**Background**
Machines fed with compressed air must be made pressure-free before anyone reaches into them. Fitters want a small hand valve in the feed line of each machine. In one position it joins supply to machine. In the other it shuts the supply and lets the machine's trapped air escape: a 3/2-way manual shut-off valve. We expect to sell 100,000 a year.

**Goals**
- A quarter turn by finger and thumb, clockwise to shut, with at most 0.3 N m at the usual 7 bar.
- The position can be read at a glance, and the valve stays in both positions whatever the pressure.
- Supply and exhaust are never open to each other, even halfway.
- Effective flow area to the machine of at least 8 mm².
- One litre of trapped air falls from 7 bar to 1 bar within 6 s. The exhaust must not blow at the user's face.
- 10,000 operations without service, on dry, unoiled air.

**Constraints**
- Working pressure up to 15 bar, proof pressure 22.5 bar, no leak in either position; -10 to 60 °C.
- Both connections are male R1/4 to ISO 7-1, for Rc1/4 or Rp1/4 ports. They are tightened with an open spanner to about 12 N m. The user's side must still face the operator afterwards.
- Existing brackets hold the valve with two M4 screws, 16.5 mm apart.
- At most 80 mm long, 50 mm high and 20 mm thick in either position; at most 60 g, as it often hangs on light pipe.
- Parts and assembly together under about €3.
- The maker is a moulder of small technical parts. Its moulds have no collapsing cores, so an inner groove can't be moulded.

## Design

## What the air does to a small valve

The worst case is opening against 15 bar (1.5 MPa) with the machine empty. Any bore open to the air also pushes its closure outward: a 9.2 mm seal bore gives 1.5 × 66.5 = 100 N, and 150 N at proof pressure. The spanner adds 12 N m, which must not reach any plastic.

The mass and cost limits work together. Threads that take a spanner need metal, and two brass R1/4 ends weigh about 31 g. That leaves 29 g for everything else.

## Choosing how to shut, vent and turn

| Choice | Option | Verdict |
|---|---|---|
| Valve element | Poppet opened by a hollow stem | Chosen: pressure helps it seal, and the stem closes the exhaust before it opens the seat |
| | Sliding spool | Its seals slide past port edges at each turn, a poor start for 10,000 dry operations |
| | Vented ball | Needs a finished ball and two preloaded seats; too dear for the €3 aim |
| Drive | Face cam with flat rests | Chosen: it can hold its position |
| | Screw | 2.5 mm in a quarter turn is a 10 mm lead, which springs and air can turn back |
| Body | Glass-filled PBT | Chosen: about 16 g for all but the ends |
| | Zinc of the same shape | 4.3 times as dense; even 8 g of PBT becomes 34 g, over the limit with the ends |
| Ends | Swivelling brass | Chosen: the body turns freely after tightening |
| | Brass pressed in on barbs | A barb 0.3 mm wider than its 10 mm bore strains the resin 3%, about what PBT-GF30 breaks at |

Poppet, stem and cam stack up to 31 mm. Laid along the pipe, with 18 mm of sockets and 28.6 mm of hexagons and threads, they would fill 78 of the 80 mm and leave no room to turn the knob's motion through a right angle. The stack therefore stands across the pipe, and the valve is 70 mm long.

A side lever would swing beyond the 20 mm thickness. A knob with a 17.4 mm skirt and a blade 16.3 mm wide stays within the 18 mm block. The blade lies along the pipe when open.

## Seat and poppet

The seat bore is 6 mm. Round the stem it leaves a ring of 28.3 − 9.5 = 19 mm², over twice the flow target. A lift of 1.8 mm opens π × 6.3 × 1.8 = 36 mm² at the rim, so the lift doesn't throttle the ring. An 8 mm seat would raise the air force from 47 N to about 81 N.

The seat is a rounded ridge moulded in the body, which saves an insert and its seal. It meets a 1.2 mm NBR pad bonded into a brass core. Once the ridge has sunk 0.2 mm, the core lands on three rests, which spare the rubber.

## Closing the exhaust first

When shut, the stem's tip stands 0.7 mm above the pad, or 0.5 mm if pressure has sunk the seat fully. The first part of the stroke closes this gap; only then does the poppet move. Total stroke is 2.5 mm.

The exhaust runs up the stem's 1.6 mm bore (2.0 mm²), out of two 1.6 mm vents in the neck, and down under the knob's skirt.

## A cam that stays put

Cam and stem carry the same two-lobed crown. The quarter turn divides into 68° of ramp, two 7° crests and an 8° flank, down which the crests drop 0.2 mm onto level shelves. Air pressure then has no slope on which to turn the knob back. When shut, the stem spring drives the ramps against the knob's stop.

At 15 bar the stem needs 47 N for the air, 4 N and 6 N for the springs and about 2 N for the O-ring: about 60 N. At 7 bar it is 34 N. The ramp rises at 36° on a 3.1 mm radius, so with greased friction of 0.1 the torque is 34 × 3.1 × tan 42° = 95 N mm. Friction under the cover brings it to about 0.11 N m.

The cam's thrust goes into a welded cover, so the knob only carries torque. Two lugs on the neck stop the knob at both ends.

## Ends that swivel on snap rings

Each end has a 7.5 × 1 O-ring, squeezed by 25%, and a DIN 7993 B10 snap ring. The ring closes into the shank, then springs into a 10.8 mm groove in the 10 mm socket. Over its 320° the groove's shoulder offers 11.6 mm²: on average 8.6 MPa at 15 bar and 13 MPa at proof. The round wire meets that shoulder only at its edge, though, so whether the PBT crushes or creeps there at 60 °C isn't shown; it must be worked out and tested before release.

## Pieces and how they are made

| Piece | Material | Process | What it asks |
|---|---|---|---|
| Body | PBT-GF30 | Injection moulded, four slides | Draft; seat on a core without a parting line; the two snap-ring grooves are milled |
| Cover, bush, plug | PBT-GF30 | Injection moulded | Same resin as the body; 0.15 mm shear step for ultrasonic welding |
| Knob | Acetal | Injection moulded | A bead low enough to strip off its core |
| Cam | PA6-GF30 | Injection moulded | Ramps open along the axis |
| Stem | Acetal | Injection moulded | No parting line along the rod |
| Threaded ends | Brass C360, nickel plated | Turned from hexagon bar | Shank first, then gripped there for threading; a band of sealant dried on the thread |
| Poppet core | Brass C260 | Cold headed | Round corners, no undercut |
| Poppet pad | NBR | Moulded onto the core | Flash away from the sealing face |
| Springs | Stainless 301 | Coiled | Closed ends |

Snap rings and O-rings are bought. PBT takes up little water, which keeps seat and seal bores in size. NBR covers the temperature range.

## Building from both sides

1. From above: stem O-ring and bush; weld.
2. From below: poppet, its spring, and the plug with its O-ring; weld.
3. From above: stem spring, greased stem, cam and cover; weld. The stem's arms enter their keyways before the spring is pressed.
4. Snap on the knob. The cam's tongue sets its angle; half a turn round, it works the same.
5. Push in both ends until their rings spring out.
6. Cycle the valve and test it for leaks in both positions.

No screws are used, which serves the cost aim.

## Check against the brief

| Target | Verdict |
|---|---|
| Quarter turn, clockwise to shut, readable | Met: 90° between stops, blade along the pipe when open |
| 0.3 N m at 7 bar | To be tested; about 0.11 greased, perhaps 0.20 dry |
| Stays in both positions | Met by geometry: level rests open, sprung against the stop shut |
| Supply never open to exhaust | Met: the stem can push the poppet only once its tip has closed the exhaust on the pad |
| Flow area 8 mm² | To be tested; estimate 9 |
| 1 litre vented in 6 s | To be tested; about 4 s for an effective 1.7 mm² |
| Exhaust away from the face | Met for a user who faces the knob: the skirt turns the air down, and it spreads sideways over the block |
| 10,000 operations | To be tested |
| 15 bar, 22.5 bar proof, no leak | To be tested; the plug's weld carries 3.1 and 4.6 MPa |
| -10 to 60 °C | To be tested |
| R1/4, 12 N m | Thread met: 13.157 mm at 5 mm from the tip, within 6 ± 1.3. The torque gives up to 44 MPa shear at the thread root, low for brass C360, which even annealed yields in shear at about 70 MPa |
| Faces the operator | Met: both ends swivel |
| M4 screws 16.5 mm apart | Met: 4.2 mm holes |
| 80 × 50 × 20 mm | Met: 70 × 41.5 × 18 |
| 60 g | Met: 47 g |
| €3 | Not costed; the moulded seat, welds and snap fits serve it |

Trade-offs I accept, after two points that stay open:
- The flow margin is thin and rests on an estimate. If the test shows less than 8 mm², the seat bore and the passages at the deck must grow.
- Where ramp, crest and flank hand over, cam and stem touch only along two 2 mm lines. If these wear too far in 10,000 operations, the crowns need rounded edges.
- Dry at 15 bar, the torque may reach 0.35 N m, so the grease matters.
- Milling the grooves adds an operation.
- Hung on its pipe alone, the body can be knocked round; the M4 screws prevent that.
- The welds can't be opened, so a worn valve is replaced whole.

design.py (build123d, millimetres) builds the pieces and their assembly, and ends with product, the parts list, where each made piece names the folder of its shop programs. Its other words: bodies: what moves as one, the first standing still; joins: how the copies of a body hold; joints: a tree, each at 0 in the pose drawn; holds_by: the pair that keeps a setting, or hand, or load; flexible: thin and springy; stops: copies that meet at the end of a range; followers: pushed along until they touch; springs: their two ends; order: each copy with the way it comes from, and how far; show: about six seconds of the product at work; stands: false if it is held, hung or bolted down; mounted: what a wall, door or bench holds; yearly: how many are made in a year; spec: the ratings, loads, sizes and flows of such a product.

FILE: design.py
"""3/2-way manual shut-off valve, R1/4 to R1/4: a knob and face cam work a hollow stem and a poppet. Drawn open."""
import math

from build123d import *


LENGTH, HEIGHT, AXIS_Z = 70, 41.5, 11.5
BAR = 15  # working pressure
DRAFT, CORE_DRAFT, BLEND = 1, 0.6, 0.3
PLAY, LEAD = 0.25, 0.4  # between mouldings that run; length of a lead-in

# Body, outside
BLOCK_L, BLOCK_H, TOP_R, FOOT_R = 24.4, 23.8, 1.2, 0.5
BLOCK_T, WEB = 18, 1.8
WINDOW_L, WINDOW_Z0, WINDOW_Z1 = 19.2, 12.3, 21
BARREL_D, TUBE_D, NECK_D, BOSS_D, BOSS_X = 10.8, 9.8, 12.2, 13.4, 20.5
RIB_W, RIB_Y, BEAD_D, BEAD_H = 1.8, 6.2, 1.2, 2.4
HOLE_D, HOLE_PITCH, HOLE_Z = 4.2, 16.5, 3.8  # for M4 screws; the holes go through, with draft
PANEL_L, PANEL_H, PANEL_Z, PANEL_DEPTH = 10, 8.8, 6.2, 0.3
ARROW_L, ARROW_W, ARROW_HEAD_L, ARROW_HEAD_W, ARROW_Z, ARROW_DEPTH = 7.6, 1.6, 2, 2.6, 4.2, 0.8
NECK_TOP, LUG_D, LUG_Z, LUG_ANGLE, TURN = 31.5, 14.5, 26.3, 30, 90  # two lugs stop the knob and hold it on
VENT_D, VENT_X, VENT_Z = 1.6, 2.7, 27.8  # exhaust under the skirt
CORING_L, CORING_T, CORING_H, CORING_WALL = 4.5, 13, 10.4, 1  # pockets in the underside

# Body, inside: a deck parts inlet from outlet, and the seat is a rounded ridge under it
SEAT_D, SEAT_LAND, SEAT_R, SEAT_Z, DECK_Z0, DECK_Z1 = 6, 0.3, 0.12, 9.8, 10.3, 11.3
CHAMBER_D, GUIDE_D, GUIDE_W = 8.9, 8.5, 1  # poppet chamber and its three ribs
SINK = 0.2  # the poppet's rim lands on three rests when the ridge has sunk so far into the pad
CAM_BORE, KEYWAY_L, KEYWAY_Z = 8.4, 9.8, 21.8
PASSAGE_D, PASSAGE_Z, INLET_X, OUTLET_X = 8, 11, 4.6, 5.6  # each passage narrows to its side of the deck at that x
SOCKET_D, SOCKET_X, SOCKET_MOUTH, CONE_X, CONE_L = 10, 11.5, 11.4, 14.6, 1.1  # each O-ring bore has a 20 degree cone

# O-rings (bore, cord) and their glands: those of ports and plug are squeezed by 25%, the stem's by 13%
# All rings, the stem, its arms, the ramps and the cam's thrust face get silicone grease for life
FIXED_RING, SEAL_BORE, GLAND_D, GLAND_W = (7.5, 1), 9.2, 7.7, 1.4
STEM_RING, STEM_GLAND_D, STEM_GLAND_Z, STEM_GLAND_W = (3.5, 1.5), 6.1, 15.7, 1.9  # this one stands in the body

# Snap ring DIN 7993 B10, for a bore of 10 with a groove of 10.8: each end is captive on one, and swivels
CLIP_WIRE, CLIP_D, CLIP_GAP, CLIP_GROOVE_W, CLIP_X = 0.8, 10.8, 40, 1, 17.2  # the gap in degrees

# Threaded end: R1/4 to ISO 7-1, for an Rc1/4 or Rp1/4 port
# The band of dried sealant on the thread is a coat, and is not drawn
GAUGE_D, GAUGE_L, TAPER, PITCH = 13.157, 5, 1 / 16, 1.337  # the gauge length, as plated, is within the standard's 6 +/- 1.3
HEX_AF, HEX_CORNERS, HEX_X, HEX_L, HEX_CHAMFER, TIP_CHAMFER, RUN_OUT = 14, 15.8, 20.7, 4.4, 0.5, 0.9, 0.95
SHANK_L, SHANK_PLAY, COLLAR_L, END_BORE, MOUTH, END_GLAND_Z = 8.9, 0.15, 0.8, 6, 0.4, -7.4
CLIP_ROOT = SOCKET_D - 2 * CLIP_WIRE - SHANK_PLAY  # the ring closes into this groove on its way in
END_L, CLIP_Z = LENGTH / 2 - HEX_X, CLIP_X - HEX_X
TIP_D = GAUGE_D - GAUGE_L * TAPER
ROOT_D = TIP_D + (END_L - HEX_L) * TAPER

# Travel: the stem closes the exhaust gap, lifts the poppet, and drops back into the detent
GAP, LIFT, DETENT = 0.7, 1.8, 0.2
STROKE = GAP + LIFT

# Cover, bush and plug: each has a shear step that melts into its bore in the ultrasonic weld, and a trap for the melt ahead of it
SHEAR, WELD_L, TRAP_W, TRAP_L, WELD_LEAD = 0.15, 1.1, 0.3, 0.6, 0.3
COVER_D, BUSH_D, BUSH_T, BUSH_PLAY = 10, 7.7, 1.5, 0.2
PLUG_D, PLUG_Z, PLUG_RING_Z, PLUG_TOP, CUP_D, CUP_Z = 9.9, 0.2, 3.9, 5.2, 5.6, 1.6
COVER_T = WELD_LEAD + WELD_L + TRAP_L
COVER_Z, BUSH_Z = NECK_TOP - COVER_T, STEM_GLAND_Z + STEM_GLAND_W

# Cam and stem carry the same crown, so that ramp lies flat on ramp, and crest on shelf
TRACK_D, CROWN_D, CREST_ANGLE, DETENT_ANGLE, SHELF_ANGLE, RUN_ON = 4, 8, 7, 8, 16, 0.1  # the ramp runs on past the shut stop
CAM_D, CROWN_H = CAM_BORE - PLAY, STROKE + DETENT + RUN_ON
RAMP_ANGLE = (TURN - 2 * CREST_ANGLE - DETENT_ANGLE) * CROWN_H / (STROKE + DETENT)
GATE_FLAT = 3.5  # from the axis: a flat on each rim keeps the stub of the mould's gate off the bore

# Cam, from its thrust face
CAM_T, JOURNAL_D, JOURNAL_H, JOURNAL_BORE, TONGUE_T, TONGUE_H = 0.9, 6.2, 1.5, 3, 2.4, 6.5
CAM_Z = COVER_Z + TRAP_L

# Stem, from its tip
ROD_D, NOSE_L, ROD_L, TIP_R, EXHAUST_D, EXHAUST_L = STEM_RING[0], 4.5, 10.5, 0.25, 1.6, 6
HEAD_T, HUB_H, ARM_W, ARM_H, ARM_DROP, ARM_BORE = 1, 1.2, 2, 3.5, 0.5, 7.8
TIP_Z = SEAT_Z - LIFT
HEAD_Z = CAM_Z - CAM_T - 2 * CROWN_H + DETENT - HEAD_T - TIP_Z

# Poppet, from the face that its spring bears on: the pad lies in a cup, flush with the rim
POPPET_D, POPPET_T, POPPET_EDGE, SPIGOT_D, SPIGOT_L, PAD_D, PAD_T = 8.2, 0.9, 0.2, 3.8, 2, 7.1, 1.2
POPPET_Z = TIP_Z - PAD_T - POPPET_T

# Springs
SPRING_Z = BUSH_Z + BUSH_T
STEM_SPRING = dict(wire=0.6, outer=7.4, active_coils=2.25, free_length=9.3, fitted_length=TIP_Z + HEAD_Z - SPRING_Z)
POPPET_SPRING = dict(wire=0.5, outer=5.2, active_coils=3.5, free_length=9, fitted_length=POPPET_Z - CUP_Z)

# Knob, from its rim
KNOB_Z, SKIRT_D, SKIRT_H = 24.9, 17.4, 7.8
FLUTE_ANGLES, FLUTE_R, FLUTE_DEPTH = (36, 54), 1.6, 0.45
BLADE_FOOT, BLADE_TOP, BLADE_BLEND, BLADE_EDGE = 16.3, 14.3, 1.8, 0.6
BLADE_FOOT_T, BLADE_TOP_T, SKIRT_BORE, CEILING, STOP_Z, CATCH = 4.6, 4, 14.6, 6.8, 3.9, 0.36
HOLLOW_X, HOLLOW_D, HOLLOW_H, KEY_PLAY = 5.1, 2, 8.2, 0.2  # coring of the blade
KNOB_H = HEIGHT - KNOB_Z

BASE = (Align.CENTER, Align.CENTER, Align.MIN)
UP, DOWN = (0, 0, 1), (0, 0, -1)


def lean(height):
    """What a core's draft comes to over that height."""
    return height * math.tan(math.radians(CORE_DRAFT))


def outline(*points, plane=Plane.XZ):
    """A closed outline, to revolve or extrude."""
    with BuildSketch(plane) as sketch:
        Polygon(*points, align=None)
    return sketch.sketch


def sectors(inner_d, outer_d, angle, starts, z):
    """Ring sectors of that angle at height z, one from each of the starts."""
    with BuildSketch(Plane.XY.offset(z)) as sketch:
        for start in starts:
            with BuildLine():
                inner, outer = (CenterArc((0, 0), d / 2, start, angle) for d in (inner_d, outer_d))
                Line(inner @ 0, outer @ 0)
                Line(inner @ 1, outer @ 1)
            make_face()
    return sketch.sketch


def upper_bore():
    """The stem's hole and O-ring gland, the bush's seat, the room of spring and cam with two keyways, and the cover's seat."""
    hole, gland, bush, room, cover = (ROD_D + PLAY) / 2, STEM_GLAND_D / 2, BUSH_D / 2, CAM_BORE / 2, COVER_D / 2
    with BuildPart() as bore:
        revolve(outline((0, DECK_Z1 + 1), (hole, DECK_Z1 + 1), (hole, STEM_GLAND_Z), (gland, STEM_GLAND_Z), (gland, BUSH_Z - LEAD),
                        (gland + PLAY, BUSH_Z), (bush, BUSH_Z), (bush, SPRING_Z), (room - lean(COVER_Z - SPRING_Z), SPRING_Z + WELD_LEAD),
                        (room, COVER_Z), (cover, COVER_Z), (cover, NECK_TOP - WELD_LEAD), (cover + PLAY, NECK_TOP), (0, NECK_TOP)), Axis.Z)
        with BuildSketch(Plane.XY.offset(KEYWAY_Z)):
            Circle(KEYWAY_L / 2)
            Rectangle(COVER_D, ARM_W + PLAY, mode=Mode.INTERSECT)
        extrude(amount=COVER_Z - KEYWAY_Z, taper=-CORE_DRAFT)
    return bore.part


def lower_bore():
    """The plug's weld seat, cone and O-ring bore, the poppet chamber with three guide ribs and rests, and the seat."""
    weld, seal, chamber, throat = PLUG_D / 2, SEAL_BORE / 2, CHAMBER_D / 2, SEAT_D / 2
    cone, step = PLUG_Z + WELD_LEAD + WELD_L, PLUG_RING_Z + GLAND_W / 2
    with BuildPart() as bore:
        with BuildSketch(Plane.XZ) as section:
            Polygon((0, 0), (weld + PLAY, 0), (weld, PLUG_Z + WELD_LEAD), (weld, cone), (seal, cone + CONE_L), (seal, step), (chamber, step),
                    (chamber - lean(DECK_Z0 - step), DECK_Z0), (throat + SEAT_LAND + SEAT_R, DECK_Z0), (throat + SEAT_LAND, SEAT_Z),
                    (throat, SEAT_Z), (throat, DECK_Z1 + LEAD), (0, DECK_Z1 + LEAD), align=None)
            fillet([v for v in section.vertices() if math.isclose(v.Y, SEAT_Z)], SEAT_R)
        revolve(axis=Axis.Z)
        for inner_d, z in ((GUIDE_D, PLUG_TOP + PLAY), (SEAT_D + SEAT_LAND, SEAT_Z + SINK)):
            with BuildSketch(Plane.XY.offset(z)):
                with PolarLocations(inner_d / 2, 3):
                    Rectangle(2 * GUIDE_W, GUIDE_W, align=(Align.MIN, Align.CENTER))
            extrude(amount=DECK_Z0 - z, taper=-CORE_DRAFT, mode=Mode.SUBTRACT)
    return bore.part


def port(side):
    """A socket and its passage: the inlet (-1) leads under the deck, the outlet (1) over it and right across the seat."""
    deck, step, end = (DECK_Z1, OUTLET_X, -SEAT_D / 2 - LEAD) if side > 0 else (DECK_Z0, INLET_X, SEAT_D / 2)
    seal, socket, far = SEAL_BORE / 2, SOCKET_D / 2, AXIS_Z - side * PASSAGE_D
    with BuildPart() as bore:
        revolve(outline((SOCKET_X, 0), (SOCKET_X, seal), (CONE_X, seal), (CONE_X + CONE_L, socket), (BOSS_X - CONE_L, socket),
                        (BOSS_X, SOCKET_MOUTH / 2), (BOSS_X, 0), plane=Plane.XZ.shift_origin((0, 0, AXIS_Z))), Axis((0, 0, AXIS_Z), (1, 0, 0)))
        with BuildSketch(Plane.YZ.offset(SOCKET_X)):
            with Locations((0, PASSAGE_Z)):
                Circle(PASSAGE_D / 2)
        extrude(amount=end - SOCKET_X, taper=CORE_DRAFT)
        extrude(outline((end, deck + side * lean(step - end)), (step, deck), (step, far), (end, far)), PASSAGE_D, both=True, mode=Mode.SUBTRACT)
        if side < 0:  # the inlet stops short of the seat's ridge
            Cylinder(GUIDE_D / 2, AXIS_Z, align=BASE, mode=Mode.SUBTRACT)
    return bore.part.rotate(Axis.Z, 0 if side > 0 else 180)


def coring():
    """Two pockets from below, across the mounting screws and up beside the tubes."""
    with BuildPart() as pockets:
        with BuildSketch():
            with GridLocations(HOLE_PITCH, 0, 2, 1):
                RectangleRounded(CORING_L, CORING_T, BLEND)
        extrude(amount=CORING_H, taper=CORE_DRAFT)
        with Locations((0, 0, PASSAGE_Z)):
            Cylinder(PASSAGE_D / 2 + CORING_WALL, BLOCK_L, rotation=(0, 90, 0), mode=Mode.SUBTRACT)
    return pockets.part


def body_moulding():
    front = Plane.XZ.offset(BLOCK_T / 2)
    tip, head = ARROW_L / 2, ARROW_L / 2 - ARROW_HEAD_L
    with BuildPart() as body:
        # the front half of the block, with its window, panel, flow arrow and mounting holes
        with BuildSketch(Plane.XZ) as block:
            Rectangle(BLOCK_L, BLOCK_H, align=(Align.CENTER, Align.MIN))
            fillet(block.vertices().group_by(Axis.Y)[-1], TOP_R)
            fillet(block.vertices().group_by(Axis.Y)[0], FOOT_R)
        extrude(amount=BLOCK_T / 2, taper=DRAFT)
        fillet(body.faces().sort_by(Axis.Y)[0].edges(), BLEND)
        with BuildSketch(Plane.XZ.offset(WEB / 2)):
            with Locations((0, (WINDOW_Z0 + WINDOW_Z1) / 2)):
                RectangleRounded(WINDOW_L, WINDOW_Z1 - WINDOW_Z0, BLEND)
        extrude(amount=BLOCK_T / 2, taper=-DRAFT, mode=Mode.SUBTRACT)
        with BuildSketch(front):
            with Locations((0, PANEL_Z)):
                Rectangle(PANEL_L, PANEL_H)
        extrude(amount=-PANEL_DEPTH, mode=Mode.SUBTRACT)
        with BuildSketch(front):
            with Locations((0, ARROW_Z)):
                Polygon((-tip, -ARROW_W / 2), (head, -ARROW_W / 2), (head, -ARROW_HEAD_W / 2), (tip, 0),
                        (head, ARROW_HEAD_W / 2), (head, ARROW_W / 2), (-tip, ARROW_W / 2), align=None)
        extrude(amount=-ARROW_DEPTH, mode=Mode.SUBTRACT)
        with BuildSketch(Plane.XZ.offset(CORING_T / 2 - 1)):
            with Locations((-HOLE_PITCH / 2, HOLE_Z), (HOLE_PITCH / 2, HOLE_Z)):
                Circle(HOLE_D / 2)
        extrude(amount=BLOCK_T / 2, taper=-CORE_DRAFT, mode=Mode.SUBTRACT)
        # the rib on the barrel and the bead at its foot
        with Locations((0, -RIB_Y / 2, AXIS_Z)):
            Box(RIB_W, RIB_Y, WINDOW_Z1 - AXIS_Z + 1, align=BASE)
        with BuildPart(Plane(origin=(0, -RIB_Y, AXIS_Z))) as bead:
            Cylinder(BEAD_D / 2, WINDOW_Z0 + BEAD_H - AXIS_Z, align=BASE)
            fillet(bead.edges().sort_by(Axis.Z)[-1], BEAD_D / 2 - 0.1)
        mirror(about=Plane.XZ)  # the back is like the front
        # barrel, tubes, the neck with its stop lugs, and the bosses
        with Locations((0, 0, AXIS_Z)):
            Cylinder(BARREL_D / 2, BLOCK_H - AXIS_Z - 1, align=BASE)
            Cylinder(TUBE_D / 2, BLOCK_L, rotation=(0, 90, 0))
        with BuildSketch(Plane.XY.offset(NECK_TOP)):
            Circle(NECK_D / 2)
        extrude(amount=BLOCK_H - NECK_TOP - 1)
        lug = outline((BARREL_D / 2, LUG_Z), (LUG_D / 2, LUG_Z), (LUG_D / 2 - PLAY, NECK_TOP), (BARREL_D / 2, NECK_TOP))
        for half in (0, 180):
            revolve(lug.rotate(Axis.Z, half - LUG_ANGLE / 2), Axis.Z, LUG_ANGLE)
        for side in (-1, 1):
            with BuildSketch(Plane.YZ.offset(side * BOSS_X)):
                with Locations((0, AXIS_Z)):
                    Circle(BOSS_D / 2)
            extrude(amount=-side * (BOSS_X - SOCKET_X))
        left, *_, right = body.faces().sort_by(Axis.X)
        fillet(left.edges() + right.edges(), BLEND)
        # bores, pockets and the two exhaust vents
        add([upper_bore(), lower_bore(), port(-1), port(1), coring()], mode=Mode.SUBTRACT)
        for side in (-1, 1):
            with BuildSketch(Plane.XZ):
                with Locations((side * VENT_X, VENT_Z)):
                    Circle(VENT_D / 2)
            extrude(amount=-side * NECK_D, mode=Mode.SUBTRACT)
    return body.part


def make_body():
    """The moulding, with a groove milled in each socket for its snap ring."""
    with BuildPart() as body:
        add(body_moulding())
        with Locations((0, 0, AXIS_Z)), GridLocations(2 * CLIP_X + CLIP_WIRE - CLIP_GROOVE_W, 0, 2, 1):
            Cylinder(CLIP_D / 2, CLIP_GROOVE_W, rotation=(0, 90, 0), mode=Mode.SUBTRACT)  # square for a disc cutter
    return body.part


def shank_profile():
    """(radius, z) from the shank's tip to the hexagon: pilot, O-ring gland, collar, the snap ring's groove and the journal."""
    pilot, gland, journal, root = (SEAL_BORE - SHANK_PLAY) / 2, GLAND_D / 2, (SOCKET_D - SHANK_PLAY) / 2, CLIP_ROOT / 2
    low, high, flank = END_GLAND_Z - GLAND_W / 2, END_GLAND_Z + GLAND_W / 2, CLIP_Z - CLIP_WIRE / 2
    return [(pilot - LEAD / 2, -SHANK_L), (pilot, LEAD - SHANK_L), (pilot, low), (gland, low), (gland, high), (pilot, high),
            (pilot, flank - 2 * COLLAR_L), (journal, flank - COLLAR_L), (journal, flank), (root, flank),
            (root, flank + CLIP_GROOVE_W), (journal, flank + CLIP_GROOVE_W), (journal, 0)]


def thread_profile():
    """(radius, z) from the thread's tip over the hexagon's corners."""
    face, corners = HEX_AF / 2 - 0.05, HEX_CORNERS / 2
    return [(TIP_D / 2 - TIP_CHAMFER, END_L), ((TIP_D + TIP_CHAMFER * TAPER) / 2, END_L - TIP_CHAMFER), (ROOT_D / 2, HEX_L),
            (face, HEX_L), (corners, HEX_L - HEX_CHAMFER), (corners, HEX_CHAMFER), (face, 0)]


def make_threaded_end():
    """Along z, with the hexagon's inner face at 0."""
    with BuildPart() as end:
        revolve(outline((0, -SHANK_L), *shank_profile(), *reversed(thread_profile()), (0, END_L)), Axis.Z)
        with BuildSketch():
            RegularPolygon(HEX_AF / 2, 6, major_radius=False)
        extrude(amount=END_L, both=True, mode=Mode.INTERSECT)
        Hole(END_BORE / 2)
        chamfer(end.edges(Select.LAST).filter_by(GeomType.CIRCLE), MOUTH)
    return end.part


def tongue(play, z):
    """The journal's section with the two flats by which the knob turns the cam."""
    with BuildSketch(Plane.XY.offset(z)) as sketch:
        Circle((JOURNAL_D + play) / 2)
        Rectangle(2 * JOURNAL_D, TONGUE_T + play, mode=Mode.INTERSECT)
    return sketch.sketch


def make_knob():
    foot, top, sunk = BLADE_FOOT_T / 2, BLADE_TOP_T / 2, SKIRT_H - 1
    with BuildPart() as knob:
        # the blade, blended into the skirt and rounded at its ends
        with BuildSketch(Plane.YZ) as blade:
            Polygon((-SKIRT_D, 0), (SKIRT_D, 0), (SKIRT_D, SKIRT_H), (foot, SKIRT_H), (top, KNOB_H),
                    (-top, KNOB_H), (-foot, SKIRT_H), (-SKIRT_D, SKIRT_H), align=None)
            fillet(blade.vertices().group_by(Axis.Y)[1].sort_by(Axis.X)[1:3], BLADE_BLEND)
        extrude(amount=SKIRT_D, both=True)
        revolve(outline((0, sunk), (BLADE_FOOT / 2, sunk), (BLADE_FOOT / 2, SKIRT_H), (BLADE_TOP / 2, KNOB_H), (0, KNOB_H)), Axis.Z, mode=Mode.INTERSECT)
        fillet(knob.faces().sort_by(Axis.Z)[-1].edges(), BLADE_EDGE)
        # the skirt with four pairs of flutes
        with BuildPart() as skirt:
            Cone(SKIRT_D / 2, SKIRT_D / 2 - lean(SKIRT_H), SKIRT_H, align=BASE)
            fillet(skirt.edges().filter_by(GeomType.CIRCLE), BLEND)
            for start in (way * angle for angle in FLUTE_ANGLES for way in (1, -1)):
                with PolarLocations(SKIRT_D / 2 + FLUTE_R - FLUTE_DEPTH, 2, start):
                    Cone(FLUTE_R, FLUTE_R + lean(SKIRT_H), SKIRT_H, align=BASE, mode=Mode.SUBTRACT)
        # its hollow, with a bead that snaps under the neck's lugs, and two stops that leave the lugs only their quarter turn
        bore, bead = SKIRT_BORE / 2, LUG_Z - KNOB_Z
        revolve(outline((0, 0), (bore, 0), (bore - CATCH, bead - 1.5 * CATCH), (bore - CATCH, bead - CATCH), (bore, bead),
                        (bore - lean(CEILING - bead), CEILING), (0, CEILING)), Axis.Z, mode=Mode.SUBTRACT)
        starts = [LUG_ANGLE / 2 + TURN + half for half in (0, 180)]
        extrude(sectors(NECK_D + PLAY, SKIRT_BORE + 1, 180 - TURN - LUG_ANGLE, starts, STOP_Z), CEILING - STOP_Z, dir=UP)
        # the socket for the cam's tongue, and two core holes
        extrude(tongue(KEY_PLAY, CEILING), HOLLOW_H, taper=CORE_DRAFT, mode=Mode.SUBTRACT)
        with Locations((-HOLLOW_X, 0, CEILING), (HOLLOW_X, 0, CEILING)):
            Cone(HOLLOW_D / 2, HOLLOW_D / 2 - lean(HOLLOW_H), HOLLOW_H, align=BASE, mode=Mode.SUBTRACT)
    return knob.part


def crown(inner_d):
    """Two lobes on z = 0, each with a helical ramp, a flat crest, the detent's helical flank and a flat shelf."""
    flank, wide = DETENT_ANGLE / 2, (inner_d - 1, CROWN_D + 1)
    foot, span = -flank - CREST_ANGLE - RAMP_ANGLE, RAMP_ANGLE + CREST_ANGLE + DETENT_ANGLE + SHELF_ANGLE
    with BuildPart() as lobe:
        ramp = sectors(*wide, span + TURN / 2, [foot], 0).face()
        add(Solid.extrude_linear_with_rotation(ramp, (0, 0, 0), (0, 0, CROWN_H), RAMP_ANGLE))
        extrude(sectors(inner_d, CROWN_D, span + DETENT_ANGLE, [foot - DETENT_ANGLE], 0), CROWN_H, dir=UP, mode=Mode.INTERSECT)
        notch = sectors(*wide, TURN / 2, [flank], CROWN_H - DETENT).face()
        add(Solid.extrude_linear_with_rotation(notch, (0, 0, CROWN_H - DETENT), (0, 0, 2 * DETENT), -2 * DETENT_ANGLE), mode=Mode.SUBTRACT)
    with BuildPart() as lobes:
        with PolarLocations(0, 2):
            add(lobe.part)
    return lobes.part


def make_cam():
    disc, journal = CAM_D / 2, JOURNAL_D / 2
    with BuildPart() as cam:
        # the disc that bears against the cover, the cored journal, the tongue and the crown
        revolve(outline((0, -CAM_T), (disc, -CAM_T), (disc, 0), (journal, 0), (journal, JOURNAL_H), (0, JOURNAL_H)), Axis.Z)
        Cylinder(JOURNAL_BORE / 2, 2 * CAM_T, mode=Mode.SUBTRACT)
        extrude(tongue(0, JOURNAL_H), TONGUE_H, taper=CORE_DRAFT)
        with Locations(Location((0, 0, -CAM_T), (180, 0, 0))):
            add(crown(TRACK_D))
        split(bisect_by=Plane.ZX.offset(GATE_FLAT), keep=Keep.BOTTOM)
    return cam.part


def make_stem():
    rod, head, hub, bore = ROD_D / 2, CROWN_D / 2, (TRACK_D - PLAY) / 2, EXHAUST_D / 2
    deck = HEAD_Z + HEAD_T
    with BuildPart() as stem:
        # the hollow rod, whose rounded tip seals on the pad, the head, and the hub that centres the cam
        with BuildSketch(Plane.XZ) as section:
            Polygon((bore + lean(EXHAUST_L) / 2, 0), (rod - lean(NOSE_L), 0), (rod, NOSE_L), (rod, ROD_L), (rod + lean(HEAD_Z - ROD_L), HEAD_Z),
                    (head, HEAD_Z), (head, deck), (hub, deck), (hub, deck + HUB_H), (bore + lean(deck + HUB_H - EXHAUST_L), deck + HUB_H), (bore, EXHAUST_L), align=None)
            fillet(section.vertices().group_by(Axis.Y)[0], TIP_R)
        revolve(axis=Axis.Z)
        with Locations((0, 0, deck)):
            add(crown(TRACK_D - 2 * PLAY))
        split(bisect_by=Plane.ZX.offset(GATE_FLAT), keep=Keep.BOTTOM)
        # the two arms, which reach down round the spring and so enter their keyways before it is pressed
        with BuildSketch(Plane.XY.offset(HEAD_Z - ARM_DROP)):
            Circle((KEYWAY_L - PLAY) / 2)
            Circle(ARM_BORE / 2, mode=Mode.SUBTRACT)
            Rectangle(KEYWAY_L, ARM_W, mode=Mode.INTERSECT)
        extrude(amount=ARM_H)
    return stem.part


def welded_disc(bore, thickness):
    """The nose that bottoms in the body and leaves the trap round it, and the shear step."""
    with BuildPart() as disc:
        Cylinder(bore / 2 - TRAP_W, TRAP_L, align=BASE)
        with Locations((0, 0, TRAP_L)):
            Cylinder(bore / 2 + SHEAR, thickness - TRAP_L, align=BASE)
    return disc.part


def make_cover():
    with BuildPart() as cover:
        add(welded_disc(COVER_D, COVER_T))
        Cylinder(CAM_BORE / 2, CAM_Z - COVER_Z, align=BASE, mode=Mode.SUBTRACT)
        Hole((JOURNAL_D + PLAY) / 2)
    return cover.part


def make_bush():
    """It shuts the stem's O-ring in, guides the rod and seats the spring."""
    with BuildPart() as bush:
        add(welded_disc(BUSH_D, BUSH_T))
        Hole((ROD_D + BUSH_PLAY) / 2)
        chamfer(bush.edges(Select.LAST).filter_by(GeomType.CIRCLE).sort_by(Axis.Z)[-1], LEAD)
    return bush.part


def make_plug():
    """A cup for the poppet spring; the welder sinks it just under the base, and the cone of the bore traps the melt."""
    pilot, gland, top, floor = (SEAL_BORE - PLAY) / 2, GLAND_D / 2, PLUG_TOP - PLUG_Z, CUP_Z - PLUG_Z
    flange = PLUG_RING_Z - GLAND_W / 2 - PLUG_Z
    with BuildPart() as plug:
        revolve(outline((0, 0), (pilot, 0), (pilot, flange), (gland, flange), (gland, top - LEAD), (gland - LEAD / 3, top),
                        (CUP_D / 2 + lean(top), top), (CUP_D / 2, floor), (0, floor)), Axis.Z)
        Cylinder(PLUG_D / 2 + SHEAR, WELD_LEAD + WELD_L, align=BASE)
    return plug.part


def make_poppet_core():
    with BuildPart() as core:
        Cylinder(POPPET_D / 2, POPPET_T + PAD_T, align=BASE)
        with Locations((0, 0, -SPIGOT_L)):
            Cylinder(SPIGOT_D / 2, SPIGOT_L, align=BASE)
        fillet(core.edges().filter_by(GeomType.CIRCLE), POPPET_EDGE)
        with Locations((0, 0, POPPET_T)):
            add(make_poppet_pad(), mode=Mode.SUBTRACT)
    return core.part


def make_poppet_pad():
    with BuildPart() as pad:
        Cylinder(PAD_D / 2, PAD_T, align=BASE)
        fillet(pad.edges().sort_by(Axis.Z)[0], BLEND)
    return pad.part


def coil(spring):
    with BuildPart() as tube:
        Cylinder(spring["outer"] / 2, spring["fitted_length"], align=BASE)
        Hole(spring["outer"] / 2 - spring["wire"])
    return tube.part


def make_stem_spring():
    return coil(STEM_SPRING)


def make_poppet_spring():
    return coil(POPPET_SPRING)


def make_o_ring(bore, cord):
    with BuildPart() as ring:
        Torus((bore + cord) / 2, cord / 2)
    return ring.part


def make_snap_ring():
    with BuildPart() as ring:
        Torus((CLIP_D - CLIP_WIRE) / 2, CLIP_WIRE / 2, major_angle=360 - CLIP_GAP, align=None)
    return ring.part


if __name__ == "__main__":
    end, fixed_ring, snap_ring = make_threaded_end(), make_o_ring(*FIXED_RING), make_snap_ring()
    ports = [Location((side * HEX_X, 0, AXIS_Z), (0, side * 90, 0)) for side in (-1, 1)]
    assembly = Compound(children=[
        Location() * make_body(),  # Body-1
        *[place * end for place in ports],  # Threaded end
        *[place * Location((0, 0, END_GLAND_Z)) * fixed_ring for place in ports],  # Port O-ring
        *[place * Location((0, 0, CLIP_Z)) * snap_ring for place in ports],  # Snap ring
        Location((0, 0, KNOB_Z)) * make_knob(),  # Knob-1
        Location((0, 0, COVER_Z)) * make_cover(),  # Cover-1
        Location((0, 0, CAM_Z)) * make_cam(),  # Cam-1
        Location((0, 0, TIP_Z)) * make_stem(),  # Stem-1
        Location((0, 0, STEM_GLAND_Z + STEM_GLAND_W / 2)) * make_o_ring(*STEM_RING),  # Stem O-ring-1
        Location((0, 0, BUSH_Z)) * make_bush(),  # Bush-1
        Location((0, 0, SPRING_Z)) * make_stem_spring(),  # Stem spring-1
        Location((0, 0, POPPET_Z)) * make_poppet_core(),  # Poppet core-1
        Location((0, 0, POPPET_Z + POPPET_T)) * make_poppet_pad(),  # Poppet pad-1
        Location((0, 0, CUP_Z)) * make_poppet_spring(),  # Poppet spring-1
        Location((0, 0, PLUG_Z)) * make_plug(),  # Plug-1
        Location((0, 0, PLUG_RING_Z)) * fixed_ring,  # Plug O-ring-1
    ])

INLET, OUTLET = ([side * (LENGTH / 2 - 1), 0, AXIS_Z] for side in (-1, 1))
EXHAUST = [VENT_X, (NECK_D + CAM_BORE) / 4, VENT_Z]
product = {
    "name": "3/2-way manual shut-off valve R1/4",
    "yearly": 100000,
    "pieces": {
        "Body": {"folder": "body", "material": "PBT-GF30", "finish": "#453c43 plastic"},
        "Threaded end": {"folder": "threaded_end", "material": "brass C360", "finish": "nickel",
                         "threads": [{"male": True, "d": GAUGE_D, "pitch": PITCH, "from": [0, 0, END_L], "to": [0, 0, HEX_L + RUN_OUT]}]},  # tapered, listed at its gauge diameter
        "Knob": {"folder": "knob", "material": "acetal (POM)", "finish": "#3a66b8 plastic"},
        "Cover": {"folder": "cover", "material": "PBT-GF30", "finish": "#453c43 plastic"},
        "Bush": {"folder": "bush", "material": "PBT-GF30", "finish": "#453c43 plastic"},
        "Cam": {"folder": "cam", "material": "PA6-GF30", "finish": "black plastic"},
        "Stem": {"folder": "stem", "material": "acetal (POM)", "finish": "white plastic"},
        "Stem spring": {"folder": "stem_spring", "material": "stainless spring steel 301", "finish": "stainless steel"},
        "Poppet core": {"folder": "poppet_core", "material": "brass C260", "finish": "brass"},
        "Poppet pad": {"folder": "poppet_pad", "material": "rubber NBR", "finish": "black rubber"},
        "Poppet spring": {"folder": "poppet_spring", "material": "stainless spring steel 301", "finish": "stainless steel"},
        "Plug": {"folder": "plug", "material": "PBT-GF30", "finish": "#453c43 plastic"},
        "Snap ring": {"bought": "DIN 7993 B10 round-wire snap ring, stainless", "material": "stainless spring steel 301", "finish": "stainless steel", "flexible": True},
        "Port O-ring": {"bought": "ORING %gx%g" % FIXED_RING, "material": "rubber NBR"},
        "Plug O-ring": {"bought": "ORING %gx%g" % FIXED_RING, "material": "rubber NBR"},
        "Stem O-ring": {"bought": "ORING %gx%g" % STEM_RING, "material": "rubber NBR"},
    },
    "bodies": {
        "housing": ["Body-1"],
        "knob": ["Knob-1", "Cam-1"],
        "stem": ["Stem-1"],
        "poppet": ["Poppet core-1", "Poppet pad-1"],
        "inlet end": ["Threaded end-1", "Port O-ring-1"],
        "outlet end": ["Threaded end-2", "Port O-ring-2"],
    },
    "joins": [
        ["Snap ring-1", "Body-1", "snap"],
        ["Snap ring-2", "Body-1", "snap"],
        ["Cover-1", "Body-1", "weld"],  # ultrasonic; the shear steps are drawn unmelted
        ["Bush-1", "Body-1", "weld"],
        ["Plug-1", "Body-1", "weld"],
        ["Knob-1", "Body-1", "snap"],
        ["Poppet pad-1", "Poppet core-1", "overmould"],
    ],
    "joints": [
        {"name": "knob", "type": "hinge", "on": "housing", "moves": "knob", "at": [0, 0, CAM_Z], "axis": UP, "range": [-TURN, 0], "holds_by": ["Cam-1", "Stem-1"]},
        {"name": "stem", "type": "slide", "on": "housing", "moves": "stem", "at": [0, 0, SPRING_Z], "axis": UP, "range": [-DETENT, STROKE]},
        {"name": "poppet", "type": "slide", "on": "housing", "moves": "poppet", "at": [0, 0, POPPET_Z], "axis": UP, "range": [-DETENT, LIFT]},  # under pressure the poppet rises up to SINK further, onto its rests
        {"name": "inlet swivel", "type": "hinge", "on": "housing", "moves": "inlet end", "at": [-CLIP_X, 0, AXIS_Z], "axis": [1, 0, 0], "holds_by": ["Port O-ring-1", "Body-1"]},
        {"name": "outlet swivel", "type": "hinge", "on": "housing", "moves": "outlet end", "at": [CLIP_X, 0, AXIS_Z], "axis": [1, 0, 0], "holds_by": ["Port O-ring-2", "Body-1"]},
    ],
    "stops": [
        {"joint": "knob", "at": 0, "between": ["Knob-1", "Body-1"]},
        {"joint": "knob", "at": -TURN, "between": ["Knob-1", "Body-1"]},
        {"joint": "poppet", "at": LIFT, "between": ["Poppet pad-1", "Body-1"]},
    ],
    "followers": [
        {"joint": "stem", "between": ["Stem-1", "Cam-1"], "toward": 1},
        {"joint": "poppet", "between": ["Poppet pad-1", "Stem-1"], "toward": 1},
    ],
    "springs": [
        {"copy": "Stem spring-1", "from": ["housing", [0, 0, SPRING_Z]], "to": ["stem", [0, 0, TIP_Z + HEAD_Z]]},
        {"copy": "Poppet spring-1", "from": ["housing", [0, 0, CUP_Z]], "to": ["poppet", [0, 0, POPPET_Z]]},
    ],
    "order": [
        {"put": ["Body-1"]},
        {"put": ["Stem O-ring-1"], "from": UP, "travel": 18},  # greased
        {"put": ["Bush-1"], "from": UP, "travel": 16},
        {"group": "poppet", "steps": [{"put": ["Poppet core-1"]}, {"put": ["Poppet pad-1"], "from": UP, "travel": 5}]},  # the pad is cured on the core
        {"put": ["@poppet"], "from": DOWN, "travel": 12},
        {"put": ["Poppet spring-1"], "from": DOWN, "travel": 10},
        {"group": "plug", "steps": [{"put": ["Plug-1"]}, {"put": ["Plug O-ring-1"], "from": UP, "travel": 5}]},
        {"put": ["@plug"], "from": DOWN, "travel": 8},
        {"put": ["Stem spring-1"], "from": UP, "travel": 15},
        {"put": ["Stem-1"], "from": UP, "travel": 25},  # greased on rod, arms and crown
        {"put": ["Cam-1"], "from": UP, "travel": 8},  # greased on its thrust face
        {"put": ["Cover-1"], "from": UP, "travel": 12},
        {"put": ["Knob-1"], "from": UP, "travel": 18},
        {"group": "inlet", "steps": [{"put": ["Threaded end-1"]}, {"put": ["Snap ring-1"], "from": [1, 0, 0], "travel": 8}, {"put": ["Port O-ring-1"], "from": [1, 0, 0], "travel": 5}]},
        {"put": ["@inlet"], "from": [-1, 0, 0], "travel": 12},
        {"group": "outlet", "steps": [{"put": ["Threaded end-2"]}, {"put": ["Snap ring-2"], "from": [-1, 0, 0], "travel": 8}, {"put": ["Port O-ring-2"], "from": [-1, 0, 0], "travel": 5}]},
        {"put": ["@outlet"], "from": [1, 0, 0], "travel": 12},
    ],
    "show": [
        {"move": {"knob": -TURN}, "seconds": 2},
        {"move": {"knob": -TURN}, "seconds": 1},
        {"move": {"knob": 0}, "seconds": 2},
        {"move": {"knob": 0}, "seconds": 1},
    ],
    "stands": False,
    "mounted": ["Body-1"],
    "spec": {
        "size": [LENGTH, BLOCK_T, HEIGHT],
        "grams": 47,
        "mates": [["Threaded end-1", "R1/4"], ["Threaded end-2", "R1/4"], ["Body-1", f"holes {HOLE_PITCH}"]],
        "loads": [{"in": "Body-1", "bar": BAR}, {"joint": "knob", "newton_metres": 0.3}],  # the most that turning it may take
        "work": [{"drive": "knob", "by": "finger", "out": "stem", "travel": STROKE, "newtons": round(BAR / 10 * math.pi * (SEAT_D / 2 + SEAT_LAND)**2)}],
        "flows": [
            {"of": "air", "bar": BAR, "in": INLET, "out": OUTLET, "open": {"knob": 0}, "shut": {"knob": -TURN}, "bore": 3.4},
            {"of": "air", "bar": BAR, "in": OUTLET, "out": EXHAUST, "open": {"knob": -TURN}, "shut": {"knob": 0}, "bore": 1.2},
        ],
    },
}
